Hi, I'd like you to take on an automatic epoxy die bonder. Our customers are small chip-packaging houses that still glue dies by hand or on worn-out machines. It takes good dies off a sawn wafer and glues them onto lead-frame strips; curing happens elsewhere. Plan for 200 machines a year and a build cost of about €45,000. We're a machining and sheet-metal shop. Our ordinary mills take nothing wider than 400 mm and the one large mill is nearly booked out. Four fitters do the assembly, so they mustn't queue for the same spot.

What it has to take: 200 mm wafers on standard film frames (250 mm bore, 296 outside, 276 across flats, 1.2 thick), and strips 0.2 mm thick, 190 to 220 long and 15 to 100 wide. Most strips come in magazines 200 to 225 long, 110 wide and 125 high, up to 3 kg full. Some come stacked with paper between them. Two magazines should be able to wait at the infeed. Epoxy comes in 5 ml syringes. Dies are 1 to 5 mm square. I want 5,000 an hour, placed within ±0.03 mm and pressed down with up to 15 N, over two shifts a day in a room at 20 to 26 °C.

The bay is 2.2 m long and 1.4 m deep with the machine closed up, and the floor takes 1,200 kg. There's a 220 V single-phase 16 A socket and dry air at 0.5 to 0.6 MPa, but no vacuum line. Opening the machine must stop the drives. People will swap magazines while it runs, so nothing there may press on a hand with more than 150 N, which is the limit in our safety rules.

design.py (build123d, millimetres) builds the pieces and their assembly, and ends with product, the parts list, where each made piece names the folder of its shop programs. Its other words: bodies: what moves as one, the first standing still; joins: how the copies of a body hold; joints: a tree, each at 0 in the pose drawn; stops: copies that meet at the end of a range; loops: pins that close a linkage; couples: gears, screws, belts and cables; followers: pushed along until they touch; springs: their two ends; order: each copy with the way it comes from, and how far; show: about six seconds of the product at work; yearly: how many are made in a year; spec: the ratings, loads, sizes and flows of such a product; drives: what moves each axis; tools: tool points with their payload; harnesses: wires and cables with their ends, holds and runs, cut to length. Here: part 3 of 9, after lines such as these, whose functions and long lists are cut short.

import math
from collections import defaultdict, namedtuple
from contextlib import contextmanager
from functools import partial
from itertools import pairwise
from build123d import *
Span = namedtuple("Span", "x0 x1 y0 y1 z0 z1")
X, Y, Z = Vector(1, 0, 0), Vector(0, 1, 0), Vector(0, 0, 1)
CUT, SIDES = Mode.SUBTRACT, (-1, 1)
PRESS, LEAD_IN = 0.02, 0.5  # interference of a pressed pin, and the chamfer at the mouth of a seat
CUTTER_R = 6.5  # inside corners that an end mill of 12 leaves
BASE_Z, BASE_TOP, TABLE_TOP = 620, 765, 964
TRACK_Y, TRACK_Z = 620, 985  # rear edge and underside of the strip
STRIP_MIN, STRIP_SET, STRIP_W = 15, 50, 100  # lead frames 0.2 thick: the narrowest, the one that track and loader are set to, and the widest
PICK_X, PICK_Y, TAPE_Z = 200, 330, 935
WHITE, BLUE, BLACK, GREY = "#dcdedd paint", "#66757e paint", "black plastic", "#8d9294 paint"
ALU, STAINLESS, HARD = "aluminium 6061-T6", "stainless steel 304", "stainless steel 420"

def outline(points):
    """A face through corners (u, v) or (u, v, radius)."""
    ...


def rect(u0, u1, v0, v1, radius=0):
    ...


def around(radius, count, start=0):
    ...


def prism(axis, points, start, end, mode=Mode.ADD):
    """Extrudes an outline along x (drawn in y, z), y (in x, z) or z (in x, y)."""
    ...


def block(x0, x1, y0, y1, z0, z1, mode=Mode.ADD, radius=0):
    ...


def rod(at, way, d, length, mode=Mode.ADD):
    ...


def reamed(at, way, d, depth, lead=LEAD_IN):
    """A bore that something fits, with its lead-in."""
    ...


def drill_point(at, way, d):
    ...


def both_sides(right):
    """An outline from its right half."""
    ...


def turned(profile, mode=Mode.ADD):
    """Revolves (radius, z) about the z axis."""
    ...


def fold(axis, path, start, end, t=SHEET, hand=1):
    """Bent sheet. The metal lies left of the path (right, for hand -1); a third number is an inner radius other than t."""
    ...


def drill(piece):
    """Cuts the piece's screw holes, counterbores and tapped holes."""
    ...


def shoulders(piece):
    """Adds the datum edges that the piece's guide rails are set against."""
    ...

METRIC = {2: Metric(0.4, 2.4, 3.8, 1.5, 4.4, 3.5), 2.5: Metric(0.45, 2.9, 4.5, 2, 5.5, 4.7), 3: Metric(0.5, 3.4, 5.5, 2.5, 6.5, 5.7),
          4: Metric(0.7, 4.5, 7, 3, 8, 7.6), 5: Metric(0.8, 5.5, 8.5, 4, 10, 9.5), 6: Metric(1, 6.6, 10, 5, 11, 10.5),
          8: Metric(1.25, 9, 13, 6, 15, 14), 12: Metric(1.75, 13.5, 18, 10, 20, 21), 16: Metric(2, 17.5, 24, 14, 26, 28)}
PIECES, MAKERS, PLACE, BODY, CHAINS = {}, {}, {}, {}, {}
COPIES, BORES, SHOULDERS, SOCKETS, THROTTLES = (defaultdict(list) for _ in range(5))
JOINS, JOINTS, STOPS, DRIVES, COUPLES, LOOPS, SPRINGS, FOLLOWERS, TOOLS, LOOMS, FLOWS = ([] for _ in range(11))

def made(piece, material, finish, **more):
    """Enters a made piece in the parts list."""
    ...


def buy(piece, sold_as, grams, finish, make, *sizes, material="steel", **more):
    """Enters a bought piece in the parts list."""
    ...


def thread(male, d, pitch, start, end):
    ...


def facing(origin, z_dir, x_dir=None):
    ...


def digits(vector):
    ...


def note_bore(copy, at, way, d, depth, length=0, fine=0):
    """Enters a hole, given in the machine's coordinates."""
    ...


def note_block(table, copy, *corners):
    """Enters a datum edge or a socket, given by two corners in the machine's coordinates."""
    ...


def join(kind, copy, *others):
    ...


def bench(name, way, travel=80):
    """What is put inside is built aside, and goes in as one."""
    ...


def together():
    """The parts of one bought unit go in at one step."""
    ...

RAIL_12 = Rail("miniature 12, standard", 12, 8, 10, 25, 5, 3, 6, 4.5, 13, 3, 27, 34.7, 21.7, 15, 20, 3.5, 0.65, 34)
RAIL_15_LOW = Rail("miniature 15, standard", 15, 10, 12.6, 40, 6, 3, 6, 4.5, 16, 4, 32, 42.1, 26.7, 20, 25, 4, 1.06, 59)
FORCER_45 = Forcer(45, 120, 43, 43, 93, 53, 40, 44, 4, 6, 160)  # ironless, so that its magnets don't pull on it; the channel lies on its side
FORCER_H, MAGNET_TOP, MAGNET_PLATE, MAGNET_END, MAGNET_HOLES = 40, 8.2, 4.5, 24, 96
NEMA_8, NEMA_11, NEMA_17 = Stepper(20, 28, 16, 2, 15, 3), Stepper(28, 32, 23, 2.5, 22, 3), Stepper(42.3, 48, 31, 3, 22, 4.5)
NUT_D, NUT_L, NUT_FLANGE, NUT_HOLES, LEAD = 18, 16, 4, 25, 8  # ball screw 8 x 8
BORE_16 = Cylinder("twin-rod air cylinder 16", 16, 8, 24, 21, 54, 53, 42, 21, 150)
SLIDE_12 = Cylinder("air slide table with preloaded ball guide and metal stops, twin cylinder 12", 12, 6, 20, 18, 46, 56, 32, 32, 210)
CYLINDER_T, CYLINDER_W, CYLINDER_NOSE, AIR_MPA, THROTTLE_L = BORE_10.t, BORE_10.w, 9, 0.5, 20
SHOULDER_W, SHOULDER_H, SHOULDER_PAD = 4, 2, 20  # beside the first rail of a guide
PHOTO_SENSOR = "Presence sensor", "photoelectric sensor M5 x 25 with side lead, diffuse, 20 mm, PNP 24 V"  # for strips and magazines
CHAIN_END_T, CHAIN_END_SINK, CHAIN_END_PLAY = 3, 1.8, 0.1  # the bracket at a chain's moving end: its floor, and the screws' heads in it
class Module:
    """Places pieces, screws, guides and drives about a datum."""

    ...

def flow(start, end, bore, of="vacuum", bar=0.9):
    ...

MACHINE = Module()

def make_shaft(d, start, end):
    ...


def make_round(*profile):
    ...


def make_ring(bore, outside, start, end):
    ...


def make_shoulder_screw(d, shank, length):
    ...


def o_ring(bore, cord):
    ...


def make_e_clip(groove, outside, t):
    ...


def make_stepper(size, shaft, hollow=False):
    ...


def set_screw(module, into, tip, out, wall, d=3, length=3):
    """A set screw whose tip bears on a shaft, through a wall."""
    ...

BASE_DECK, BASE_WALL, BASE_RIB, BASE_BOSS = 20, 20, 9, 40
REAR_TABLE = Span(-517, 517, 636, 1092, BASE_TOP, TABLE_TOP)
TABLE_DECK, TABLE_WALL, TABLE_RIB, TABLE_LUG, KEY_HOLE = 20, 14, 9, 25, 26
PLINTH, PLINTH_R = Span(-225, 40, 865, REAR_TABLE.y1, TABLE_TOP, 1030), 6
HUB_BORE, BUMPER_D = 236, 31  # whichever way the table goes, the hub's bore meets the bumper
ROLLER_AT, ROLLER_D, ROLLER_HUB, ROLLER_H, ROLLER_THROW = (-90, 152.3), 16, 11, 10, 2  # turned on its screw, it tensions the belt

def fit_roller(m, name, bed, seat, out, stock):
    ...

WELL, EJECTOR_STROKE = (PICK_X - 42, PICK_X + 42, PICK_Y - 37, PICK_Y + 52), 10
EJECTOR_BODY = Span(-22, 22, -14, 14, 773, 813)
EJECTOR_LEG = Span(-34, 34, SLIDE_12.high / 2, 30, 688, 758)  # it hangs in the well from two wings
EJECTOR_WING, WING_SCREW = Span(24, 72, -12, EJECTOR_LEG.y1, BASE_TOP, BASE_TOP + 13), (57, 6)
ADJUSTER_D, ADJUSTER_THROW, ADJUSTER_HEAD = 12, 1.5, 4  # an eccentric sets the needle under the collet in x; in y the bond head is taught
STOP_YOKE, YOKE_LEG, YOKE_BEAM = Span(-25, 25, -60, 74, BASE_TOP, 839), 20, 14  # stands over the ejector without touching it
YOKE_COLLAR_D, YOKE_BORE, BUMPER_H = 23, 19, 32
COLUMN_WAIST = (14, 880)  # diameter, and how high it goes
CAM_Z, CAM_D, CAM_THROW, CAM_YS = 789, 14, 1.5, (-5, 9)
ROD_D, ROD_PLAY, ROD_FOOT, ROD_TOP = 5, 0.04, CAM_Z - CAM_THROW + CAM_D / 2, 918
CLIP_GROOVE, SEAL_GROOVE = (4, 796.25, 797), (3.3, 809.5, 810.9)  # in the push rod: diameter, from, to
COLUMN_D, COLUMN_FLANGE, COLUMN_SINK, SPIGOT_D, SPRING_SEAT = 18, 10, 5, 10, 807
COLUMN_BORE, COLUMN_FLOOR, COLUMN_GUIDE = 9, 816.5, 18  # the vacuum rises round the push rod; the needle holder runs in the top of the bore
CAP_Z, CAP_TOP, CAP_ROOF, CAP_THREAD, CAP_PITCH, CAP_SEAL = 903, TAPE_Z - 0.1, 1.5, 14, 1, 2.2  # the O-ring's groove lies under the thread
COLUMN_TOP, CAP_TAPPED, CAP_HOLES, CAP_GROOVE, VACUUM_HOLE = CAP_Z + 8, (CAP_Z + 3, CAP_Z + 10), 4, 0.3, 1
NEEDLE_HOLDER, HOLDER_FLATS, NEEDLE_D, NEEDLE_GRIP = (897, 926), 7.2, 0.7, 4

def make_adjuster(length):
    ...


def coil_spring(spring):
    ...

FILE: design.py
@made("Ejector column", "stainless steel 303", "stainless steel",
        threads=[thread(True, CAP_THREAD, CAP_PITCH, (0, 0, CAP_Z + CAP_SEAL), (0, 0, COLUMN_TOP))])
def make_ejector_column():
    b, spigot, r, flange = EJECTOR_BODY, (SPIGOT_D - ROD_PLAY) / 2, CAP_THREAD / 2, EJECTOR_BODY.z1 + COLUMN_FLANGE
    waist, neck = COLUMN_WAIST
    with BuildPart() as part:
        turned([(0, SPRING_SEAT), (spigot - LEAD_IN, SPRING_SEAT), (spigot, SPRING_SEAT + LEAD_IN), (spigot, b.z1), (b.x1, b.z1), (b.x1, flange),
                (waist / 2, flange), (waist / 2, neck), (COLUMN_D / 2, neck),
                (COLUMN_D / 2, CAP_Z), (r, CAP_Z), (r, COLUMN_TOP - 0.7), (r - 0.7, COLUMN_TOP), (0, COLUMN_TOP)])
        turned(rect(r - 1, r, CAP_Z, CAP_Z + CAP_SEAL), CUT)
        block(2 * b.x0, 2 * b.x1, b.y0, b.y1, SPRING_SEAT, COLUMN_TOP, Mode.INTERSECT)
        rod((0, 0, COLUMN_TOP), -Z, COLUMN_BORE - 0.2, COLUMN_TOP - COLUMN_FLOOR, CUT)
        drill_point((0, 0, COLUMN_FLOOR), -Z, COLUMN_BORE - 0.2)
        reamed((0, 0, COLUMN_TOP), -Z, COLUMN_BORE, COLUMN_GUIDE)
        reamed((0, 0, SPRING_SEAT), Z, ROD_D, COLUMN_FLOOR - SPRING_SEAT)
        for s in SIDES:  # for the screws' heads
            rod((s * SLIDE_12.holes / 2, 0, flange), -Z, 8, COLUMN_SINK, CUT)
        drill("Ejector column")
    return part.part


@made("Needle holder", "phosphor bronze", "bronze")
def make_needle_holder():
    (z0, z1), r = NEEDLE_HOLDER, (COLUMN_BORE - ROD_PLAY) / 2
    with BuildPart() as part:
        turned([(0, z0), (r - LEAD_IN, z0), (r, z0 + LEAD_IN), (r, z1 - 3), (r - 3, z1), (0, z1)])
        block(-HOLDER_FLATS / 2, HOLDER_FLATS / 2, -2 * r, 2 * r, z0, z1, Mode.INTERSECT)  # the vacuum passes the flats
        reamed((0, 0, z0), Z, ROD_D, ROD_TOP - z0 + 1, 0.3)
        rod((0, 0, z1), -Z, NEEDLE_D + 0.05, NEEDLE_GRIP, CUT)  # the needle is bonded in, and changed with its holder
        drill("Needle holder")
    return part.part


@made("Ejector cap", "stainless steel 303", "stainless steel", threads=[thread(False, CAP_THREAD, CAP_PITCH, *((0, 0, z) for z in CAP_TAPPED))])
def make_ejector_cap():
    r, under, (start, end) = CAP_THREAD / 2, CAP_TOP - CAP_ROOF, CAP_TAPPED
    with BuildPart() as part:
        turned([(r + 0.6, CAP_Z), (COLUMN_D / 2, CAP_Z), (COLUMN_D / 2, CAP_TOP, 1), (0, CAP_TOP), (0, under), (r - CAP_PITCH / 2, under),
                (r - CAP_PITCH / 2, end), (r, end), (r, start), (r + 0.2, start), (r + 0.2, CAP_Z + 0.4)])
        turned(rect(CAP_HOLES - 0.6, CAP_HOLES + 0.6, CAP_TOP - CAP_GROOVE, CAP_TOP), CUT)  # holds the tape down round the die
        for x, y in ((0, 0), *around(CAP_HOLES, 8)):
            rod((x, y, CAP_TOP), -Z, VACUUM_HOLE, CAP_ROOF, CUT)
    return part.part


def fit_ejector():
    m, b, lift = Module(PICK_X, PICK_Y), EJECTOR_BODY, "ejector lift"
    sold_as, face = "NEMA 11 stepper motor 48 V 0.7 A, 0.06 N m, with encoder", (0, b.y1, CAM_Z)
    with bench("ejector", Z):
        bracket = m.put("Ejector bracket")
        cylinder = m.cylinder(lift, bracket, (0, EJECTOR_LEG.y0, b.z0 - EJECTOR_STROKE - CYLINDER_NOSE), Z, -Y, EJECTOR_STROKE,
                EJECTOR_STROKE, EJECTOR_LEG.y1 - EJECTOR_LEG.y0, 100, SLIDE_12, "throttled push-in ports 4")
        body = m.put("Ejector body", Z, lift)
        with bench("needle drive", Y):
            with together():
                case = m.put(buy("Needle motor", sold_as, 106, "black paint", make_stepper, NEMA_11, 5), Y, lift, facing(face, -Y))
                shaft = m.put(buy("Needle motor shaft", sold_as, 4, "ground steel", make_shaft, 5, -7, 20), Y, "needle cam", facing(face, -Y))
            cam = m.put("Ejector cam", -Y, "needle cam")
            set_screw(m, cam, (0, 6, CAM_Z - 2.5), -Z, CAM_D / 2 + CAM_THROW - 2.5)
        m.stepper(case, NEMA_11, body, face, -Y, b.y1 - b.y0)
        with bench("ejector head", Z, 40):
            push = m.put("Push rod", Z, "needle")
            m.put(buy("Rod clip", "DIN6799 4", 0, "stainless steel", make_e_clip, CLIP_GROOVE[0], 9, 0.7), -X, "needle",
                    Pos(0, 0, CLIP_GROOVE[2] - 0.7), 10)
            spring = m.put("Ejector spring", Z, lift, Pos(0, 0, CLIP_GROOVE[2]), travel=120)
            m.put(o_ring(3.3, 1), Z, "needle", Pos(0, 0, sum(SEAL_GROOVE[1:]) / 2), travel=120)
            column = m.put("Ejector column", Z, lift, travel=120)
            with bench("needle in its holder", Z, 40):
                holder = m.put("Needle holder", Z, "needle")
                needle = buy("Ejector needle", f"carbide ejector needle {NEEDLE_D} x 12.5", 0.04, "ground steel", make_round, (0, 0),
                        (NEEDLE_D / 2, 0), (NEEDLE_D / 2, 10.5), (0.05, 12.5), (0, 12.5), material="tungsten carbide")
                join("glue", m.put(needle, Z, "needle", Pos(0, 0, NEEDLE_HOLDER[1] - NEEDLE_GRIP)), holder)
            set_screw(m, holder, (0, (ROD_PLAY - ROD_D) / 2, ROD_TOP - 3.5), -Y, (COLUMN_BORE - ROD_D) / 2)
            m.put(o_ring(12, 1.5), Z, lift, Pos(0, 0, CAP_Z + CAP_SEAL / 2))
            m.put("Ejector cap", Z, lift)
        m.on_rods({body: b.z1 - b.z0, column: COLUMN_FLANGE - COLUMN_SINK}, cylinder)
        mouth = m.port(column, (0, b.y0, b.z1 + COLUMN_FLANGE / 2), -Y, -b.y0 - 3, toward=-Z)
    w, (x, y), yoke = EJECTOR_WING, WING_SCREW, STOP_YOKE
    for s in SIDES:  # the wings slide along these edges
        note_block(SHOULDERS, "Base-1", m.point((s * (w.x1 - SHOULDER_PAD), w.y1, w.z0)), m.point((s * w.x1, w.y1 + SHOULDER_W, w.z0 + SHOULDER_H)))
    adjuster = m.put(buy("Ejector adjuster", f"eccentric adjusting bush {ADJUSTER_D} with hexagon 19, throw {ADJUSTER_THROW}, bore 6.6", 16,
            "blackened steel", make_adjuster, w.z1 - w.z0 - 1), at=Pos(x, y - ADJUSTER_THROW, w.z1))
    m.screws(6, {bracket: w.z1 - w.z0, adjuster: ADJUSTER_HEAD}, "Base-1", [(x, y, w.z0)], Z, BASE_DECK)
    m.screws(6, {bracket: w.z1 - w.z0}, "Base-1", [(-x, y, w.z0)], Z, BASE_DECK)
    stop = m.put("Stop yoke", travel=180)
    for leg, stock in ((yoke.y0 + YOKE_LEG / 2, BASE_DECK), (yoke.y1 - YOKE_LEG / 2, 100)):  # the rear leg stands on a rib
        m.screws(8, {stop: yoke.z1 - yoke.z0}, "Base-1", [(0, leg, yoke.z0)], Z, stock, 66)
    bumper = buy("Table bumper", f"urethane buffer tube {BUMPER_D} x {YOKE_COLLAR_D} x {BUMPER_H}, 80 Shore A", 13, "#c9772b plastic", make_ring,
            YOKE_COLLAR_D + 0.05, BUMPER_D, 0, BUMPER_H, material="rubber PU")
    join("glue", m.put(bumper, at=Pos(0, 0, yoke.z1), travel=100), stop)
    flow(mouth, m.point((CAP_HOLES, 0, CAP_TOP - 1)), 1)
    m.joint("needle cam", "hinge", lift, face, Y, (0, 180))
    m.joint("needle", "slide", lift, (0, 0, ROD_TOP), Z, (0, 2 * CAM_THROW))
    DRIVES.append({"joint": "needle cam", "by": [case, shaft], "rated": 0.03, "peak": 0.06, "speed": 6000})
    FOLLOWERS.append({"joint": "needle", "between": [push, cam], "toward": -1})
    SPRINGS.append({"copy": spring, "from": [lift, [PICK_X, PICK_Y, SPRING_SEAT]], "to": ["needle", [PICK_X, PICK_Y, CLIP_GROOVE[2]]]})


# ---------------------------------------------------------------- track, anvils and indexer

REAR_RAIL = Span(-545, 545, TRACK_Y - 3, TRACK_Y + 10, 979, 992)
FRONT_RAIL = Span(-545, 545, TRACK_Y - STRIP_SET - 15, TRACK_Y - STRIP_SET + 3, 978, 995)
GROOVE_D, GROOVE_H, FLARE_L, FLARE_H = 3.2, 1.2, 10, 1.5  # the groove flares at both ends
LOADER_X, LOADING_GAP, GAP_LEAD = -374.5, 264, 1.5  # here the grooves are open from above, with a lead-in, to take a strip from the stack
RAIL_HOLES = {"Front track rail": (-129, -56, -9), "Rear track rail": (-275, 40)}  # tapped, in their tops
RAIL_POST, RAIL_POST_XS = Span(-36, 36, TRACK_Y, REAR_TABLE.y0, 930, REAR_RAIL.z0), (-196, 196)  # between the jaws' reaches
WIDTH_XS, WIDTH_TRAVEL, WIDTH_BLOCK_Y, WIDTH_SCREW_Z = (-260, 497), (STRIP_SET - STRIP_W, STRIP_SET - STRIP_MIN), 540, 964
WIDTH_STAND, WIDTH_BED = Span(-17.5, 17.5, 460, 612, BASE_TOP, 925), 12
WIDTH_SADDLE = Span(-17, 17, 524, 569, WIDTH_STAND.z1 + RAIL_15_LOW.top, FRONT_RAIL.z0)
WIDTH_LUG_Y, WIDTH_PLATE_T = 557, 8
ANVIL_ROWS, ANVIL_COLUMNS = [535 + 12 * k for k in range(7)], [15 * (k - 1.5) for k in range(4)]  # of vacuum holes; a strip of 15 covers the last row
ANVIL, ANVIL_DROP = Span(-36, 36, 526, 613.5, 973, TRACK_Z), 10
ANVIL_XS = (-114, -33, 48, PICK_X - ANVIL_COLUMNS[-1])  # the dies are bonded over a column of holes, clear of the screw
ANVIL_R, ANVIL_SCREW_Y, ANVIL_BOSS = 4, sum(ANVIL_ROWS) / len(ANVIL_ROWS), 10
PAD_HOLE, JET_D, JET_L = 3, 0.2, 1  # a bare hole leaks 0.3 l/min through its jet, so that with half of them bare -68 kPa are left
ANVIL_FEEDS = {"dispense anvil 1": (ANVIL_XS[0], 535), "dispense anvil 2": (ANVIL_XS[1], 553), "bond anvil": (ANVIL_XS[3], 583)}
ANVIL_STROKE, ANVIL_MPA, ANVIL_PORTS = 15, 0.3, 15  # 120 N lift the 48 N and hold them on their stops
ANVIL_STOPS, ANVIL_STOP_L = [(152 * s, 623.5) for s in SIDES], 35  # beyond the jaw's reach, they bear on the rear rail's ground underside
ARCH_Z, ARCH_PLAY, RAMP_L = TRACK_Z + 0.3, 0.5, 5  # the front rail arches over each anvil, and so passes them at any width
CARRIER = Span(-156, 85, ANVIL.y0 - SHOULDER_W, 613, 957, ANVIL.z0)  # of the first three anvils, as it stands at work
SHUTTLE_X, SHUTTLE_TAIL, SHUTTLE_STROKE = -199, 618, 60  # an air slide runs it out before the front rail, where anvils are wiped and changed
CARRIER_TONGUE = CARRIER._replace(x0=SHUTTLE_X - SLIDE_12.w / 2, x1=CARRIER.x0, y0=567)
ANVIL_BEAM, BOND_SEAT = Span(-159, 159, ANVIL.y1, REAR_TABLE.y0 - 1, CARRIER.z0, 969), CARRIER._replace(x0=87, x1=218)  # the jaws pass over the beam
SHUTTLE_BED = Span(*(SHUTTLE_X + s * SLIDE_12.w / 2 for s in SIDES), 500, SHUTTLE_TAIL, CARRIER.z0 - SLIDE_12.high - 11, CARRIER.z0 - SLIDE_12.high + 1)
SHUTTLE_POST = Span(ANVIL_BEAM.x0, -138, ANVIL_BEAM.y0, ANVIL_BEAM.y1, SHUTTLE_BED.z0, ANVIL_BEAM.z0)  # the bed hangs on it
ADJUSTER, ADJUSTER_XS = Span(-6, 24, FRONT_RAIL.y0, FRONT_RAIL.y1, FRONT_RAIL.z1, FRONT_RAIL.z1 + 5), (-192, sum(ANVIL_XS[1:3]) / 2)
ADJUSTER_Y, ADJUSTER_SCREWS = FRONT_RAIL.y0 + 7, [(10, FRONT_RAIL.y0 + 5), (19, FRONT_RAIL.y0 + 11)]  # their stop screws level the raised carrier
RIM_ROLLER_X, RIM_ROLLER_GAP = -210, 0.3  # it lays a strip from the stack flat on the front ledge
RIM_ROLLER_Z = TRACK_Z + RIM_ROLLER_GAP + ROLLER_D / 2
ROLLER_BLOCK = Span(RIM_ROLLER_X - 18, RIM_ROLLER_X + 11, FRONT_RAIL.y0 - 9, FRONT_RAIL.y0, FRONT_RAIL.z0, 998)
ROLLER_NOSE = Span(RIM_ROLLER_X - 5, RIM_ROLLER_X + 7, FRONT_RAIL.y0, FRONT_RAIL.y1 - ROLLER_H + 1, 989, ROLLER_BLOCK.z1)
ROLLER_NOTCH = Span(RIM_ROLLER_X - 10, RIM_ROLLER_X + 10, FRONT_RAIL.y0, FRONT_RAIL.y1, ROLLER_NOSE.z0 - 0.5, FRONT_RAIL.z1)
GALLERY_R, GALLERY_DEPTH, GALLERY_COVE = 2.5, 2, 1  # the room under the vacuum holes
ANVIL_SEAL_R, ANVIL_CORD, CORD_GROOVE = 4, 1.5, (2.1, 1.15)
STRIP_SENSORS = [(-167, 607), (94, 595)]
HANGER, HANGER_BLOCK_Z = Span(-16, 16, 613, REAR_TABLE.y0 - RAIL_12.top, 908, CARRIER.z0), 925
HANGER_XS = (-120, 45)  # clear of the expander's corner, however the wafer table stands and turns
Gripper = namedtuple("Gripper", "middle stands crank carriage hand")  # middle of its travel, its place, its jaws from the carriage, its motor's side
GRIPPERS = (Gripper(-340, -340, -60, "Input carriage", 1), Gripper(0, -55, 0, "Index carriage", 1), Gripper(340, 250, 50, "Output carriage", -1))
INDEX_RAIL_Y, INDEX_MOTOR_Y, INDEX_SCALE_Y, INDEX_TRACK, INDEX_STROKE, INDEX_BLOCKS = 655, 706, 745, 336, 240, (-22, 22)
INDEX_TROUGH, INDEX_DROP = Span(REAR_TABLE.x0, REAR_TABLE.x1, 755, 783, 905, TABLE_TOP), (-48, -14)  # the cables leave it by slots
INDEX_CARRIAGE = Span(-44, 44, 638, INDEX_TROUGH.y1 - 2, TABLE_TOP + RAIL_15_LOW.top, TABLE_TOP + RAIL_15_LOW.top + 6)
JAW_OPEN, JAW_HALF, JAW_PLAY, JAW_HOLE_Z, JAW_HOLE_PITCH = 6, 8, 0.05, 980.5, 11
JAW_Y, JAW_Z, JAW_EAR, JAW_TIP = 638, 996, (JAW_HALF + JAW_PLAY, 15), (614, 616.5)  # pivot, the ear's faces, and the tips in y, on the strip's rim
LAND_HALF, LAND_RAMP, JAW_FOOT = 25, (13, 1.5), 4  # the lower jaw's land falls away at both ends, and so lifts the strip's leading edge
JAW_CAM_Z, JAW_BROW = 1000, 1000.5  # to its pivot, the gripper is low enough to pass under a dispense head that is down
JAW_CAM_XS, JAW_CAM_Y, JAW_CAM_D, JAW_CAM_THROW, JAW_CAM_TURN = (-3, 7), 658, 11, 2.4, 60  # the gear motor's eccentric presses the tail down to open
JAW_MOTOR_D, JAW_MOTOR_L = 19, 58  # gearbox, motor and controller in line
JAW_TAIL, JAW_SPRING_AT = Span(-JAW_HALF, JAW_HALF, 652, 664, 993, 995.6), (647, 988.5)
JAW_SPRING = {"wire": 0.8, "outer": 6, "active_coils": 7, "free_length": 18.5, "fitted_length": 13, "ends": "closed"}  # 23 N, 9 at the tip
KICKER, KICKER_T = Span(JAW_HALF, 58, 610, 615, TRACK_Z - 1, TRACK_Z + 2.5), 0.5  # its toe reaches 4 into the output magazine
KICKER_SCREWS = [(612.7, 993), (621, 997)]  # in y and z
JAW_SCREWS = [(-19, 659), (19, 643)]  # beside the motor, and between the screws of the guide blocks
JAW_THROAT = REAR_RAIL.z0 - 1.5  # where the lower jaw passes under the rear rail
INDEX_COVER = [(678, 992), (678, 1000), (722, 1000), (728, 1006), (785, 1006), (785, TABLE_TOP + 1), (798, TABLE_TOP + 1)]


def track_groove(rail, past=0):
    """In x and z; a cutter runs `past` its ends. Lip and floor have a ramp wherever they begin again."""
    low, high, flare, lip = TRACK_Z, TRACK_Z + GROOVE_H, FLARE_H * (1 + past / FLARE_L), LOADER_X + LOADING_GAP / 2
    ends = both_sides([(rail.x1 - FLARE_L, low), (rail.x1 + past, low - flare), (rail.x1 + past, high + flare), (rail.x1 - FLARE_L, high)])
    floor = [corner for a in anvil_arches() if rail is FRONT_RAIL for corner in
            ((a.x1 - 2, low), (a.x1 - 2, low - FLARE_H), (a.x1, low - FLARE_H), (a.x1 + RAMP_L, low))]
    return [*floor, *ends[:4], (lip + FLARE_L, high), (lip, high + FLARE_H), (lip - 2, high + FLARE_H), (lip - 2, high), *ends[4:]]


def anvil_arches():
    r, half = FRONT_RAIL, ANVIL.x1 + ARCH_PLAY
    return [Span(x - half, x + half, r.y0 - 1, r.y1 + 1, r.z0 - 1, ARCH_Z) for x in ANVIL_XS]


def loading_gap(rail):
    """Its section in y and z, and its ends."""
    face, into = (rail.y1, -1) if rail is FRONT_RAIL else (rail.y0, 1)
    wall, low, top = face + into * GROOVE_D, TRACK_Z + GROOVE_H, rail.z1 + 1
    section = [(face - into, low), (wall, low), (wall + into * GAP_LEAD, top), (face - into, top)]
    return section, LOADER_X - LOADING_GAP / 2, LOADER_X + LOADING_GAP / 2


@made("Rear track rail", HARD, "ground steel")
def make_rear_track_rail():
    r = REAR_RAIL
    with BuildPart() as part:
        block(*r)
        prism("y", track_groove(r), r.y0, r.y0 + GROOVE_D, CUT)
        prism("x", *loading_gap(r), CUT)
        drill("Rear track rail")
    return part.part


@made("Front track rail", HARD, "ground steel")
def make_front_track_rail():
    r = FRONT_RAIL
    with BuildPart() as part:
        block(*r)
        prism("y", track_groove(r), r.y1, r.y1 - GROOVE_D, CUT)
        prism("x", *loading_gap(r), CUT)
        for arch in anvil_arches():
            block(*arch, CUT)
        block(*ROLLER_NOTCH, CUT)
        block(*ROLLER_NOTCH._replace(y0=ROLLER_NOSE.y1, z0=TRACK_Z), CUT)
        drill("Front track rail")
    return part.part


@made("Rail post", ALU, "nickel")
def make_rail_post():
    with BuildPart() as part:
        block(*RAIL_POST)
        drill("Rail post")
    return part.part

@made("Width stand", ALU, "nickel")
def make_width_stand():
    s = WIDTH_STAND
    with BuildPart() as part:
        prism("x", [(s.y0 - 22, s.z0), (s.y1 + 22, s.z0), (s.y1 + 22, s.z0 + 15), (s.y1, s.z0 + 15, CUTTER_R), (s.y1, s.z1), (s.y0, s.z1),
                (s.y0, s.z0 + 15, CUTTER_R), (s.y0 - 22, s.z0 + 15)], s.x0, s.x1)
        prism("x", rect(s.y0 + 30, s.y1 - 30, s.z0 + 30, s.z1 - WIDTH_BED, 11), s.x0, s.x1, CUT)
        shoulders("Width stand")
        drill("Width stand")
    return part.part


@made("Width saddle", ALU, "nickel")
def make_width_saddle():
    s = WIDTH_SADDLE
    with BuildPart() as part:
        block(*s._replace(z1=s.z0 + 8))
        block(*s._replace(y0=WIDTH_LUG_Y))
        reamed((0, WIDTH_LUG_Y, WIDTH_SCREW_Z), Y, NUT_D, NUT_L)
        drill("Width saddle")
    return part.part


@made("Width motor plate", ALU, "nickel")
def make_width_motor_plate():
    y = WIDTH_STAND.y0
    with BuildPart() as part:
        prism("y", both_sides([(15, 890), (15, 930, CUTTER_R), (21, 940), (21, 985)]), y - WIDTH_PLATE_T, y)
        reamed((0, y - WIDTH_PLATE_T, WIDTH_SCREW_Z), Y, NEMA_17.pilot + 0.1, WIDTH_PLATE_T)
        drill("Width motor plate")
    return part.part


def round_gallery(x, radius):
    """An outline with round corners about an anvil's vacuum holes."""
    return rect(x + ANVIL_COLUMNS[0] - radius, x + ANVIL_COLUMNS[-1] + radius, ANVIL_ROWS[0] - radius, ANVIL_ROWS[-1] + radius, radius)


def make_anvil_seal():
    with BuildPart() as ring:
        path = outline(round_gallery(0, ANVIL_SEAL_R)).outer_wire()
        sweep(Face(Wire.make_circle(ANVIL_CORD / 2, Plane(path @ 0, z_dir=path % 0))), path)
    return ring.part


def anvil_seat(x):
    """The edge that an anvil is set against, and the groove for its seal if it has vacuum."""
    c = CARRIER
    block(x + ANVIL.x0 + ANVIL_R, x + ANVIL.x1 - ANVIL_R, c.y0, ANVIL.y0, c.z1, c.z1 + SHOULDER_H)
    if x in (feed[0] for feed in ANVIL_FEEDS.values()):
        inner, outer = (outline(round_gallery(x, ANVIL_SEAL_R + s * CORD_GROOVE[0] / 2)) for s in SIDES)
        extrude(Pos(0, 0, c.z1) * (outer - inner), CORD_GROOVE[1], dir=-Z, mode=CUT)


@made("Anvil beam", ALU, "black anodised aluminium")
def make_anvil_beam():
    b, seat = ANVIL_BEAM, BOND_SEAT
    with BuildPart() as part:
        prism("z", [(b.x0, b.y0), (seat.x0, b.y0, 4), (seat.x0, seat.y0), (seat.x1, seat.y0), (seat.x1, seat.y1), (b.x1, seat.y1, 4), (b.x1, b.y1),
                (b.x0, b.y1)], b.z0, seat.z1)
        block(b.x0, b.x1 + 4, seat.y1, b.y1, b.z1, seat.z1, CUT)
        anvil_seat(ANVIL_XS[-1])
        drill("Anvil beam")
    return part.part


@made("Anvil carrier", ALU, "nickel")
def make_anvil_carrier():
    c, t = CARRIER, CARRIER_TONGUE
    with BuildPart() as part:
        prism("z", [(c.x0, c.y0), (c.x1, c.y0), (c.x1, c.y1, ANVIL_R), (t.x0, c.y1, 3), (t.x0, t.y0, 3), (c.x0, t.y0, CUTTER_R)], c.z0, c.z1)
        for x in ANVIL_XS[:-1]:
            anvil_seat(x)
        drill("Anvil carrier")
    return part.part


@made("Shuttle bed", ALU, "black anodised aluminium")
def make_shuttle_bed():
    b, post = SHUTTLE_BED, SHUTTLE_POST
    with BuildPart() as part:
        prism("z", [(b.x0, b.y0), (b.x1, b.y0), (b.x1, b.y1 - 30, 8.5), (post.x1, b.y1 - 30, 3), (post.x1, post.y1), (post.x0, post.y1),
                (post.x0, b.y1, 8.5), (b.x0, b.y1)], b.z0, b.z1)
        block(*post)
        drill("Shuttle bed")
    return part.part


@made("Adjuster block", ALU, "black anodised aluminium")
def make_adjuster_block():
    with BuildPart() as part:
        block(*ADJUSTER, radius=3)
        drill("Adjuster block")
    return part.part


@made("Roller block", ALU, "nickel")
def make_roller_block():
    b = ROLLER_BLOCK
    with BuildPart() as part:
        prism("y", rect(b.x0, b.x1, b.z0, b.z1, 2), b.y0, b.y1)
        block(*ROLLER_NOSE)
        drill("Roller block")
    return part.part


@made("Anvil hanger", ALU, "nickel")
def make_anvil_hanger():
    with BuildPart() as part:
        block(*HANGER)
        drill("Anvil hanger")
    return part.part


@made("Anvil", HARD, "ground steel")
def make_anvil():
    a, jets = ANVIL, ANVIL.z0 + GALLERY_DEPTH + JET_L
    with BuildPart() as part:
        block(*a, radius=ANVIL_R)
        prism("z", round_gallery(0, GALLERY_R), a.z0, a.z0 + GALLERY_DEPTH, CUT)
        fillet(part.faces().filter_by(Axis.Z).sort_by(Axis.Z)[1].edges(), GALLERY_COVE)
        rod((0, ANVIL_SCREW_Y, a.z0), Z, ANVIL_BOSS, GALLERY_DEPTH)
        with Locations([(x, y, a.z1) for x in ANVIL_COLUMNS for y in ANVIL_ROWS]):
            CounterBoreHole(JET_D / 2, PAD_HOLE / 2, a.z1 - jets)
        for y in ANVIL_ROWS[:-1]:  # reliefs between the rows of pads
            block(a.x0, a.x1, y + 4.5, y + 7.5, a.z1 - 0.5, a.z1, CUT)
        drill("Anvil")
    return part.part


def index_carriage(gripper):
    """It reaches out only toward its own jaws, so that neighbours stay 12 apart on their stops."""
    c, left, right = INDEX_CARRIAGE, min(INDEX_CARRIAGE.x0, gripper.crank - 25), max(INDEX_CARRIAGE.x1, gripper.crank + 25)
    prism("z", [(left, c.y0), (right, c.y0), (right, 674), (35, 674, CUTTER_R), (35, c.y1, 3), (-35, c.y1, 3), (-35, 674, CUTTER_R), (left, 674)],
            c.z0, c.z1)
    drill(gripper.carriage)


@made("Input carriage", ALU, "nickel")
def make_input_carriage():
    with BuildPart() as part:
        index_carriage(GRIPPERS[0])
    return part.part


@made("Index carriage", ALU, "nickel")
def make_index_carriage():
    with BuildPart() as part:
        index_carriage(GRIPPERS[1])
    return part.part


@made("Output carriage", ALU, "nickel")
def make_output_carriage():
    with BuildPart() as part:
        index_carriage(GRIPPERS[2])
    return part.part


def lower_jaw():
    (tip, heel), edge, seat, (ramp, fall) = JAW_TIP, INDEX_CARRIAGE.y0, INDEX_CARRIAGE.z1, LAND_RAMP
    top = seat + JAW_FOOT
    prism("x", [(tip, TRACK_Z), (heel, TRACK_Z), (heel, JAW_THROAT), (edge - 6, JAW_THROAT), (edge - 6, top), (672, top), (672, seat),
            (edge, seat), (edge, 972), (tip, 972)], -LAND_HALF, LAND_HALF)
    for s in SIDES:
        prism("y", [(s * (LAND_HALF - ramp), TRACK_Z), (s * LAND_HALF, TRACK_Z), (s * LAND_HALF, TRACK_Z - fall)], tip, heel, CUT)
    prism("x", [(edge - 6, top), (JAW_CAM_Y + 10, top), (JAW_CAM_Y + 10, JAW_CAM_Z + 6), (JAW_CAM_Y - 10, JAW_CAM_Z + 6), (JAW_CAM_Y - 10, JAW_BROW),
            (edge - 6, JAW_BROW)], *JAW_EAR)
    rod((JAW_EAR[0], JAW_CAM_Y, JAW_CAM_Z), X, 5, JAW_EAR[1] - JAW_EAR[0], CUT)
    rod((0, *JAW_SPRING_AT), Z, JAW_SPRING["outer"] + 0.5, top - JAW_SPRING_AT[1], CUT)
    for k in range(-2, 3):  # for the pads of other strip types
        rod((JAW_HOLE_PITCH * k, tip, JAW_HOLE_Z), Y, 4 if k % 2 else 2.5, heel - tip, CUT)


@made("Lower jaw", HARD, "ground steel")
def make_lower_jaw():
    with BuildPart() as part:
        lower_jaw()
        drill("Lower jaw")
    return part.part


@made("Output lower jaw", HARD, "ground steel")
def make_output_lower_jaw():
    with BuildPart() as part:
        lower_jaw()
        mirror(about=Plane.YZ, mode=Mode.REPLACE)
        drill("Output lower jaw")
    return part.part


@made("Upper jaw", HARD, "ground steel")
def make_upper_jaw():
    (tip, heel), front, t, top = JAW_TIP, KICKER.y0, JAW_TAIL, JAW_CAM_Z + 4
    with BuildPart() as part:
        prism("x", [(tip, TRACK_Z), (heel - 0.3, TRACK_Z), (heel - 0.3, t.z0 + 1, 2.1), (JAW_Y - 7, t.z0 + 1, 2.1), (JAW_Y - 3, JAW_Z - 4.5),
                (JAW_Y + 3, JAW_Z - 4.5), (JAW_Y + 6, t.z0, 2.1), (t.y1, t.z0), (t.y1, t.z1), (t.y0, t.z1, 2.1), (t.y0, top), (JAW_Y + 6, top),
                (JAW_Y + 2, JAW_BROW, 2.1), (front + 10, JAW_BROW), (front + 4, 998), (front, 995), (front, TRACK_Z + 4)], t.x0, t.x1)
        reamed((JAW_HALF, JAW_Y, JAW_Z), -X, 4, 2 * JAW_HALF)
        rod((0, *JAW_SPRING_AT), Z, JAW_SPRING["outer"] + 0.8, JAW_SPRING["fitted_length"], CUT)
        drill("Upper jaw")
    return part.part


@made("Jaw cam", "phosphor bronze", "bronze")
def make_jaw_cam():
    x0, x1 = JAW_CAM_XS
    with BuildPart() as part:
        rod((x0, *around(JAW_CAM_THROW, 1, JAW_CAM_TURN / 2)[0]), X, JAW_CAM_D, x1 - x0)
        reamed((x1, 0, 0), -X, 4 - PRESS, x1 - x0, 0.3)
    return part.part


@made("Jaw spring", "spring steel", "steel")
def make_jaw_spring():
    with BuildPart() as part:
        coil_spring(JAW_SPRING)
    return part.part


@made("Kicker", STAINLESS, "stainless steel")
def make_kicker():
    """A leaf on the last upper jaw. It lies on the strip's rim while the jaw grips and lifts with it; shut behind the strip's tail, its
    toe pushes the strip home into the magazine."""
    k, neck, top = KICKER, KICKER.z1 + 3, JAW_BROW - 0.5
    with BuildPart() as part:
        fold("y", [(k.x0, neck), (k.x0, k.z1), (k.x1 - KICKER_T, k.z1), (k.x1 - KICKER_T, k.z0)], k.y0, k.y1, KICKER_T)
        prism("x", [(k.y0, neck), (k.y1, neck), (k.y1, 994, 1), (624, 994, 1), (624, top, 1), (k.y0 + 4, top), (k.y0, 996)], k.x0, k.x0 + KICKER_T)
        drill("Kicker")
    return part.part


@made("Index cover", STAINLESS, "stainless steel")
def make_index_cover():
    with BuildPart() as part:
        fold("x", INDEX_COVER, -510, 510, 1, -1)
        drill("Index cover")
    return part.part


def stop_screw():
    return buy("Anvil stop screw", f"hardened stop screw M4 x {ANVIL_STOP_L} with ground tip and hexagon socket", 3, "ground steel", make_round,
            (0, 0), (1.5, 0), (1.5, -2), (2, -2.5), (2, -ANVIL_STOP_L), (0, -ANVIL_STOP_L),
            threads=[thread(True, 4, 0.7, (0, 0, -2.5), (0, 0, -ANVIL_STOP_L))])


def feed_anvil(m, holder, name, end, out, toward=None):
    """The way from a port in the holder's end up into an anvil. Each working site has its own generator."""
    (x, y), z = ANVIL_FEEDS[name], (CARRIER.z0 + CARRIER.z1) / 2
    flow(m.port(holder, (end, y, z), out, abs(x - end), toward=toward), m.point((x + ANVIL_COLUMNS[0], ANVIL_ROWS[0], ANVIL.z1 - 2)), JET_D)
    note_bore(holder, m.point((x, y, CARRIER.z1)), -Z, 4.5, CARRIER.z1 - z + 2)


def fit_anvils():
    m, wall = MACHINE, REAR_TABLE.y0
    guide = m.guide("Anvil", "anvils", RAIL_12, "Rear table-1", [(x, wall, HANGER_BLOCK_Z) for x in HANGER_XS], Z, -Y, [0], (-ANVIL_DROP, 0),
            TABLE_WALL + 4, stops=False)
    nose = CARRIER.z0 - ANVIL_DROP - CYLINDER_NOSE
    cylinder = m.cylinder("anvils", "Rear table-1", (0, wall, nose), Z, -Y, ANVIL_STROKE, ANVIL_DROP, TABLE_WALL + 4, 100, BORE_16, "axial ports M5",
            ANVIL_MPA, ANVIL_STROKE - ANVIL_DROP)
    for s, mpa in zip(SIDES, (ANVIL_MPA, 0)):
        m.throttle(driver("anvils"), (s * ANVIL_PORTS, wall - BORE_16.t / 2, nose - BORE_16.dead - ANVIL_STROKE), -Z, -Y, mpa)
    hangers = [m.put("Anvil hanger", -Y, "anvils", Pos(x, 0)) for x in HANGER_XS]
    for hanger, rider in zip(hangers, guide[3]):
        m.on_blocks(hanger, (*guide[:3], [rider]), HANGER.y1 - HANGER.y0, 5, light=True)
    c, b, post, bed, out = CARRIER, ANVIL_BEAM, SHUTTLE_POST, SHUTTLE_BED, Module(0, -SHUTTLE_STROKE)
    with bench("anvil beam", Z):
        beam = m.put("Anvil beam", Z, "anvils")
        feed_anvil(m, beam, "bond anvil", BOND_SEAT.x1, X)
        for x, y in ANVIL_STOPS:
            note_bore(beam, Vector(x, y, b.z0), Z, 4, b.z1 - b.z0, b.z1 - b.z0)
            STOPS.append({"joint": "anvils", "at": 0, "between": [m.put(stop_screw(), -Z, "anvils", Pos(x, y, REAR_RAIL.z0)), "Rear track rail-1"]})
            m.lock_nut(beam, (x, y, b.z1), Z)
        arm = m.put("Shuttle bed", -Z, "anvils")
        m.screws(4, {beam: b.z1 - b.z0}, arm, [(post.x1 - 5, y, b.z0) for y in (post.y0 + 5.5, post.y1 - 5.5)], Z, 30, 5)
        note_bore(arm, Vector(*ANVIL_STOPS[0], post.z1), -Z, METRIC[5].clear, post.z1 - post.z0)
        table = m.cylinder("anvil shuttle", arm, (SHUTTLE_X, SHUTTLE_TAIL - SLIDE_12.dead - SHUTTLE_STROKE, bed.z1), -Y, Z, SHUTTLE_STROKE,
                SHUTTLE_STROKE, bed.z1 - bed.z0, 60, SLIDE_12, "throttled push-in side ports 4", title="Shuttle")[0]
    m.on_rods({beam: b.z1 - b.z0}, cylinder, 3.5)
    for x, hanger in zip(HANGER_XS, hangers):
        m.screws(4, {beam: b.z1 - b.z0}, hanger, [(x + 9 * s, HANGER.y0 + 5.5, b.z0) for s in SIDES], Z, 20, 5)
    with bench("anvil carrier", Z):
        carrier = out.put("Anvil carrier", Z, "anvil shuttle")
        for name in list(ANVIL_FEEDS)[:2]:  # the third anvil only carries the strip on to the bond site
            feed_anvil(out, carrier, name, c.x0, -X, (-Z).rotate(Axis.X, -40))
    out.screws(4, {carrier: c.z1 - c.z0}, table, [(SHUTTLE_X + 15 * s, CARRIER_TONGUE.y0 + 23 + 14 * s, c.z0) for s in SIDES], Z, 0, 6, deep=7)
    for module, holder, at in zip((out, m), (carrier, beam), STRIP_SENSORS):
        module.sensor(holder, (*at, c.z1), Z, 4, c.z1 - c.z0, *PHOTO_SENSOR)
    seal = buy("Anvil seal", f"NBR O-ring 76 x {ANVIL_CORD}, laid in an oblong groove", 0.5, "black rubber", make_anvil_seal, material="rubber NBR")
    for x in ANVIL_XS:
        module, holder = (m, beam) if x == ANVIL_XS[-1] else (out, carrier)
        if x in (feed[0] for feed in ANVIL_FEEDS.values()):
            module.put(seal, Z, BODY[holder], Pos(x, 0, c.z1 - CORD_GROOVE[1] / 2))
        anvil = module.put("Anvil", Z, BODY[holder], Pos(x, 0))
        module.screws(5, {anvil: ANVIL.z1 - ANVIL.z0}, holder, [(x, ANVIL_SCREW_Y, ANVIL.z0)], Z, c.z1 - c.z0, 6.5)
    TOOLS.append({"on": anvil, "at": [PICK_X, TRACK_Y - STRIP_W / 2, TRACK_Z], "payload_kg": 0.05})


def fit_indexer():
    m, c, bed = MACHINE, INDEX_CARRIAGE, "Rear table-1"
    for k, (middle, stands, crank, piece, hand) in enumerate(GRIPPERS, 1):
        axis, travel = f"index {k}", (middle - stands - INDEX_STROKE / 2, middle - stands + INDEX_STROKE / 2)
        m.joint(axis, "slide", "frame", (stands, INDEX_RAIL_Y, c.z0), X, travel)
        guide = m.guide("Index", axis, RAIL_15_LOW, bed, [(stands, INDEX_RAIL_Y, TABLE_TOP)], X, Z, INDEX_BLOCKS, travel, 38)
        for x in (2 * i * RAIL_15_LOW.pitch for i in (-1, 0, 1)):  # the rail's holes between the screws are capped
            note_bore(f"Index rail-{k}", Vector(middle + x, INDEX_RAIL_Y, TABLE_TOP + RAIL_15_LOW.height), -Z, RAIL_15_LOW.head, 0.5)
        m.scale(bed, (stands, INDEX_SCALE_Y, TABLE_TOP), X, Z, travel)
        motor = m.ironless_motor(axis, FORCER_45, bed, (middle, INDEX_MOTOR_Y, c.z0 - FORCER_H), X, Z, INDEX_TRACK, stands - middle, 800, TABLE_WALL)
        with bench(f"index carriage {k}", Z):
            carriage = m.put(piece, Z, axis, Pos(stands, 0))
            m.read_head(carriage, (stands, INDEX_SCALE_Y, TABLE_TOP), X, Z, RAIL_15_LOW, 6)
        m.on_blocks(carriage, guide, 6)
        m.on_coil(carriage, motor, 6)
        fit_gripper(k, Module(stands + crank), carriage, hand)


def fit_gripper(k, m, carriage, hand):
    """A spring shuts it, and gives 2.7 N of traction. Opening takes 0.035 N m at the cam; 3.6 mN m through 19:1 at 81% give 0.055."""
    axis, jaw, cam_axis, face, out = BODY[carriage], f"jaw {k}", f"jaw cam {k}", Vector(hand * JAW_EAR[1], JAW_CAM_Y, JAW_CAM_Z), X * hand
    sold_as = f"DC gear motor {JAW_MOTOR_D} x {JAW_MOTOR_L}, 24 V 2.5 W, 3.6 mN m, with planetary gearbox 19:1 and two-position controller"
    seat, shoulder, r = Vector(0, *JAW_SPRING_AT), 2 * JAW_EAR[0], JAW_MOTOR_D / 2
    with bench(f"gripper {k}", Z):
        lower = m.put("Lower jaw" if hand > 0 else "Output lower jaw", Z, axis)
        with together():
            case = m.put(buy("Jaw motor", sold_as, 70, "zinc steel", make_round, (0, -JAW_MOTOR_L), (r, -JAW_MOTOR_L), (r, 0), (2.05, 0), (2.05, -15),
                    (0, -15)), out, axis, facing(face, -out))
            shaft = m.put(buy("Jaw motor shaft", sold_as, 4, "ground steel", make_shaft, 4, -14.9, 18), out, cam_axis, facing(face, -out))
        m.screws(2, {lower: JAW_EAR[1] - JAW_EAR[0]}, case, [face + Y * (6.5 * s) for s in SIDES], -out, 0, 4.2, deep=4)
        with bench(f"sprung jaw {k}", [Z * 2, -out * 40]):
            upper = m.put("Upper jaw", Z, jaw)
            spring = m.put("Jaw spring", -Z, axis, Pos(seat))
        pivot = buy("Jaw pivot", f"precision shoulder screw 4 x {shoulder:g}, M3 x 6", 3, "ground steel", make_shoulder_screw, 3, 3.97, shoulder,
                threads=[thread(True, 3, 0.5, (0, 0, 0), (0, 0, -6))])
        m.stud(pivot, 3, 6, lower, (hand * JAW_EAR[0], JAW_Y, JAW_Z), -out, JAW_EAR[1] - JAW_EAR[0], shoulder)
        cam = m.put("Jaw cam", -out, cam_axis, Pos(min(hand, 0) * sum(JAW_CAM_XS), JAW_CAM_Y, JAW_CAM_Z))
        if k == len(GRIPPERS):
            m.screws(2, {m.put("Kicker", X, jaw): KICKER_T}, upper, [(JAW_HALF, *at) for at in KICKER_SCREWS], X, 2 * JAW_HALF)
    join("press", cam, shaft)
    m.screws(3, {lower: JAW_FOOT}, carriage, [(hand * x, y, INDEX_CARRIAGE.z1) for x, y in JAW_SCREWS], Z, 6)
    m.joint(cam_axis, "hinge", axis, face, -X, (0, JAW_CAM_TURN))
    m.joint(jaw, "hinge", axis, (0, JAW_Y, JAW_Z), -X, (0, JAW_OPEN))
    STOPS.append({"joint": jaw, "at": 0, "between": [upper, lower]})
    FOLLOWERS.append({"joint": jaw, "between": [upper, cam], "toward": -1})
    SPRINGS.append({"copy": spring, "from": [axis, digits(m.point(seat))], "to": [jaw, digits(m.point(seat + Z * JAW_SPRING["fitted_length"]))]})
    DRIVES.append({"joint": cam_axis, "by": [case, shaft], "rated": 0.05, "peak": 0.1, "speed": 1700})


def fit_track_stands():
    m, s, saddles = MACHINE, WIDTH_STAND, []
    for x in RAIL_POST_XS:
        m.screws(4, {m.put("Rail post", at=Pos(x, 0)): 16}, "Rear table-1", [(x + 30 * i, REAR_TABLE.y0, 942) for i in SIDES], -Y, 40, 8)
    m.joint("track width", "slide", "frame", (0, FRONT_RAIL.y0, TRACK_Z), Y, WIDTH_TRAVEL)
    for k, x in enumerate(WIDTH_XS, 1):
        unit = Module(x)
        stand = unit.put("Width stand")
        unit.screws(6, {stand: 15}, "Base-1", [(0, s.y0 - 13, BASE_TOP), (0, s.y1 + 13, BASE_TOP)], Z, BASE_DECK)
        guide = unit.guide("Width", "track width", RAIL_15_LOW, stand, [(0, WIDTH_BLOCK_Y, s.z1)], Y, Z, [0], WIDTH_TRAVEL, WIDTH_BED, end=-1,
                home=WIDTH_TRAVEL[0] + 22)
        saddles.append(unit.put("Width saddle", Z, "track width"))
        unit.on_blocks(saddles[-1], guide, 8, light=True)
        face = s.y0 - WIDTH_PLATE_T
        plate = unit.screw_drive("track width", f"width screw {k}", partial(unit.put, "Width motor plate"), WIDTH_PLATE_T,
                (0, face, WIDTH_SCREW_Z), Y, 180, saddles[-1], WIDTH_LUG_Y - face, 12, X, 1, 30 * (k == 1))
        unit.screws(5, {plate: WIDTH_PLATE_T}, stand, [(0, s.y0, z) for z in (897, 908)], -Y, 30)
    m.screws(3, {m.put("Index cover"): 1}, "Rear table-1", [(x, 792, TABLE_TOP) for x in (-495, 0, 495)], Z, 30, button=True)


def fit_rail_blocks(rail):
    """The two adjusters and the rim roller."""
    m, body, r, a, b = MACHINE, BODY[rail], FRONT_RAIL, ADJUSTER, ROLLER_BLOCK
    for x in ADJUSTER_XS:
        adjuster, top = m.put("Adjuster block", Z, body, Pos(x, 0)), Vector(x, ADJUSTER_Y, a.z1)
        m.screws(3, {adjuster: a.z1 - a.z0}, rail, [(x + u, y, r.z1) for u, y in ADJUSTER_SCREWS], Z, r.z1 - (ARCH_Z if x > 0 else r.z0), 2)
        note_bore(adjuster, top, -Z, 4, a.z1 - a.z0, a.z1 - a.z0)
        note_bore(rail, Vector(x, ADJUSTER_Y, r.z1), -Z, METRIC[4].clear, r.z1 - r.z0)
        m.put(stop_screw(), Z, body, facing((x, ADJUSTER_Y, CARRIER.z1), -Z), travel=30)
        m.lock_nut(adjuster, top, Z)
    with bench("rim roller", Z, 30):
        holder = m.put("Roller block", Z, body)
        fit_roller(m, "rim roller", holder, Vector(RIM_ROLLER_X, ROLLER_NOSE.y1, RIM_ROLLER_Z), Y, ROLLER_NOSE.y1 - b.y0)
    m.screws(3, {holder: b.y1 - b.y0}, rail, [(x, r.y0, z) for x, z in ((b.x0 + 4, r.z1 - 5), (b.x1 - 5, r.z0 + 5))], -Y, r.y1 - r.y0)


def fit_track():
    m = MACHINE
    rear = m.put("Rear track rail", X, travel=1100)
    for x, post in zip(RAIL_POST_XS, COPIES["Rail post"]):
        m.screws(3, {rear: 13}, post, [(x + 30 * i, TRACK_Y + 5.5, REAR_RAIL.z0) for i in SIDES], Z, 40, 3.5, way=[Z * 25, -Y * 500])
    with bench("front rail", [Z * 14, Y * -30, X * -1700]):
        front = m.put("Front track rail", Z, "track width")
        fit_rail_blocks(front)
    for x, saddle in zip(WIDTH_XS, COPIES["Width saddle"]):
        m.screws(3, {front: FRONT_RAIL.z1 - FRONT_RAIL.z0}, saddle, [(x + 12 * i, WIDTH_LUG_Y + 6, FRONT_RAIL.z0) for i in SIDES], Z, 30, 6.5)
    for (piece, xs), y, top in zip(RAIL_HOLES.items(), (FRONT_RAIL.y0 + 7, TRACK_Y + 5.5), (FRONT_RAIL.z1, REAR_RAIL.z1)):
        for x in xs:
            note_bore(f"{piece}-1", Vector(x, y, top), -Z, 3, 7, 5)


# ---------------------------------------------------------------- dispense heads, about each needle

Head = namedtuple("Head", "side x y motor_y")
HEADS = (Head(-1, -142, 580, 940), Head(1, -45, 612, 1003))
DISPENSE_IN, DISPENSE_OUT = 15, 25  # toward the other head and away from it; on their stops the saddles stay 2 apart
DISPENSE_Z_TRAVEL, NEEDLE_Z = (-19, 1), 1003  # the needle can search to 1 below the anvil
DISPENSE_RAIL_YS, DISPENSE_SCALE_Y, DISPENSE_TRACK = (885, 1068), 1041, 144
DISPENSE_SADDLE = Span(-32.5, 32.5, 760, 1086, PLINTH.z1 + RAIL_15_LOW.top, 1060)
RAM = Span(-17, 17, 86, 400, DISPENSE_SADDLE.z1 + RAIL_15_LOW.top, 1150)
RAM_T, RAM_BLOCKS, RAM_SCREW_Z, RAM_BACK, RAM_WINDOWS = 12, (310, 370), 1104, 272, ((112, 181), (191, 260))
RAM_CHAIN_Y, RAM_CHAIN_R, RAM_CHAIN_RUNS = 238, 28, 327  # its moving end, and the length of both runs
DISPENSE_PLATE = Span(*DISPENSE_SADDLE[:2], 1030, 1040, DISPENSE_SADDLE.z1, RAM.z1 + CHAIN_END_T + 2 * RAM_CHAIN_R)
HEAD_PLATE = Span(-19, 19, 78, RAM.y0, 1068, 1198)
HEAD_SLIDE = Span(-22, 22, 57, HEAD_PLATE.y0 - RAIL_12.top, 1060, 1156)
HEAD_BLOCK_Z, HEAD_COIL_Y, HEAD_COIL_TOP = 1112, 61, 1192
SPRING_LUG, SPRING_EYE, EYE_D = Span(11, 19, HEAD_SLIDE.y1, 75, 1131, 1134), (15, 71.5), 2  # the spring hooks in holes
HEAD_SPRING = {"wire": 0.7, "outer": 9, "active_coils": 24, "free_length": 30, "fitted_length": HEAD_COIL_TOP - SPRING_LUG.z1,
               "ends": "hooks"}  # 5 N as fitted: without power it lifts the slide's 435 g to the stop
HEAD_CAP = Span(-22, 22, 45, 88, 1158, 1201)
CRADLE = Span(-14, 14, -3, HEAD_SLIDE.y0, 1050, 1100)
CRADLE_TOP = Span(-19.5, 19.5, CRADLE.y0, CRADLE.y1, CRADLE.z1, 1108)
CRADLE_FACE, CRADLE_SCREW_ZS = 12, (1069, 1082)  # it is open in front between seat and top
HOOD_EAR, HOOD_SCREW_X = Span(5.5, 15, CRADLE.y0 - 4, CRADLE.y0, CRADLE.z0, CRADLE.z0 + 8), 10.5
SYRINGE_D, SYRINGE_SEAT, SYRINGE_TOP, SIGHT_Y, LIGHT_AT = 15, 1058, 1136, 40, (-15, 8, 1036)  # 5 ml barrel
BOARD_X, BOARD_Z, BOARD_HOLES, HEAD_PLUGS = 33, 1137, [(7.5, 12), (7.5, -6)], ((-3.5, -13.5), (-4.5, 12.5))
HEAD_GUARD, GUARD_T = Span(24, 58, 91, 120, 1128, 1203), 2
BOARD_PLATE, BOARD_TIES, GUARD_TIE_Z, COIL_LEAD_Z = 38, (32, 28), 1200, 1168


@made("Dispense saddle", ALU, "nickel")
def make_dispense_saddle():
    with BuildPart() as part:
        block(*DISPENSE_SADDLE, radius=4)
        shoulders("Dispense saddle")
        drill("Dispense saddle")
    return part.part


@made("Dispense motor plate", ALU, "nickel")
def make_dispense_motor_plate():
    p = DISPENSE_PLATE
    with BuildPart() as part:
        prism("y", both_sides([(p.x1, p.z0), (p.x1, p.z0 + 12), (21, p.z0 + 12, 2.5), (21, p.z1)]), p.y0, p.y1)
        prism("y", rect(-12, 12, RAM_SCREW_Z + 32, p.z1 - 18, CUTTER_R), p.y0, p.y1, CUT)  # cables are tied to its bars
        reamed((0, p.y1, RAM_SCREW_Z), -Y, NEMA_17.pilot + 0.1, p.y1 - p.y0)
        drill("Dispense motor plate")
    return part.part


@made("Dispense ram", ALU, "nickel")
def make_dispense_ram():
    r, deck = RAM, RAM.z0 + RAM_T
    with BuildPart() as part:
        prism("x", [(r.y0, r.z0), (r.y1, r.z0), (r.y1, 1118), (r.y1 - 10, 1118), (r.y1 - 10, deck, CUTTER_R), (RAM_BACK, deck, 11),
                (RAM_BACK, r.z1, 3), (r.y0, r.z1)], r.x0, r.x1)
        for ys in RAM_WINDOWS:
            prism("x", rect(*ys, deck, r.z1 - 16, 8.5), r.x0, r.x1, CUT)
        reamed((0, r.y1, RAM_SCREW_Z), -Y, NUT_D, 10)
        rod((0, RAM_BACK, RAM_SCREW_Z), -Y, 12, RAM_BACK - RAM_WINDOWS[1][1], CUT)  # clears the screw's end
        drill("Dispense ram")
    return part.part


@made("Head plate", ALU, "nickel")
def make_head_plate():
    with BuildPart() as part:
        block(*HEAD_PLATE)
        block(*HEAD_PLATE._replace(y0=HEAD_COIL_Y - 12, z0=HEAD_COIL_TOP))
        rod((*SPRING_EYE, HEAD_PLATE.z1), -Z, EYE_D, HEAD_PLATE.z1 - HEAD_COIL_TOP, CUT)
        shoulders("Head plate")
        drill("Head plate")
    return part.part


@made("Head slide", ALU, "nickel")
def make_head_slide():
    s = HEAD_SLIDE
    with BuildPart() as part:
        prism("y", both_sides([(CRADLE.x1, s.z0), (CRADLE.x1, 1098, CUTTER_R), (s.x1, 1106), (s.x1, s.z1 - 5), (s.x1 - 5, s.z1)]), s.y0, s.y1)
        block(*SPRING_LUG)
        rod((*SPRING_EYE, SPRING_LUG.z1), -Z, EYE_D, SPRING_LUG.z1 - SPRING_LUG.z0, CUT)
        drill("Head slide")
    return part.part


@made("Head spring", "spring steel", "steel")
def make_head_spring():
    with BuildPart() as part:
        coil_spring(HEAD_SPRING)
    return part.part


@made("Head cap", "PA12", BLACK)
def make_head_cap():
    c = HEAD_CAP
    with BuildPart() as part:
        block(*c, radius=3)
        fillet(part.edges().group_by(Axis.Z)[-1], 2)
        block(c.x0 + 2, c.x1 - 2, c.y0 + 2, c.y1 - 2, c.z0, c.z1 - 2, CUT, 1)
        block(-4, 4, c.y1 - 2, c.y1, c.z0, COIL_LEAD_Z + 4, CUT)  # for the coil's leads
        drill("Head cap")
    return part.part


@made("Syringe cradle", ALU, "nickel")
def make_syringe_cradle():
    c, top = CRADLE, CRADLE_TOP.z1
    with BuildPart() as part:
        block(*c)
        block(*CRADLE_TOP)
        rod((0, 0, SYRINGE_SEAT), Z, SYRINGE_D, top - SYRINGE_SEAT, CUT)
        for y in (0, SIGHT_Y):  # for the syringe's lock taper, and for the camera's sight
            rod((0, y, c.z0), Z, 9, top - c.z0, CUT)
        block(c.x0, c.x1, c.y0, CRADLE_FACE, SYRINGE_SEAT + 3, c.z1, CUT)
        for z in CRADLE_SCREW_ZS:
            rod((0, CRADLE_FACE, z), Y, 2.5, 5, CUT)
        drill("Syringe cradle")
    return part.part


@made("Syringe clamp", ALU, "nickel")
def make_syringe_clamp():
    c = CRADLE_TOP
    with BuildPart() as part:
        prism("y", rect(c.x0, c.x1, c.z0, c.z1, 2), c.y0 - 9, c.y0 - 0.5)
        rod((0, 0, c.z0), Z, SYRINGE_D, 8, CUT)
        drill("Syringe clamp")
    return part.part
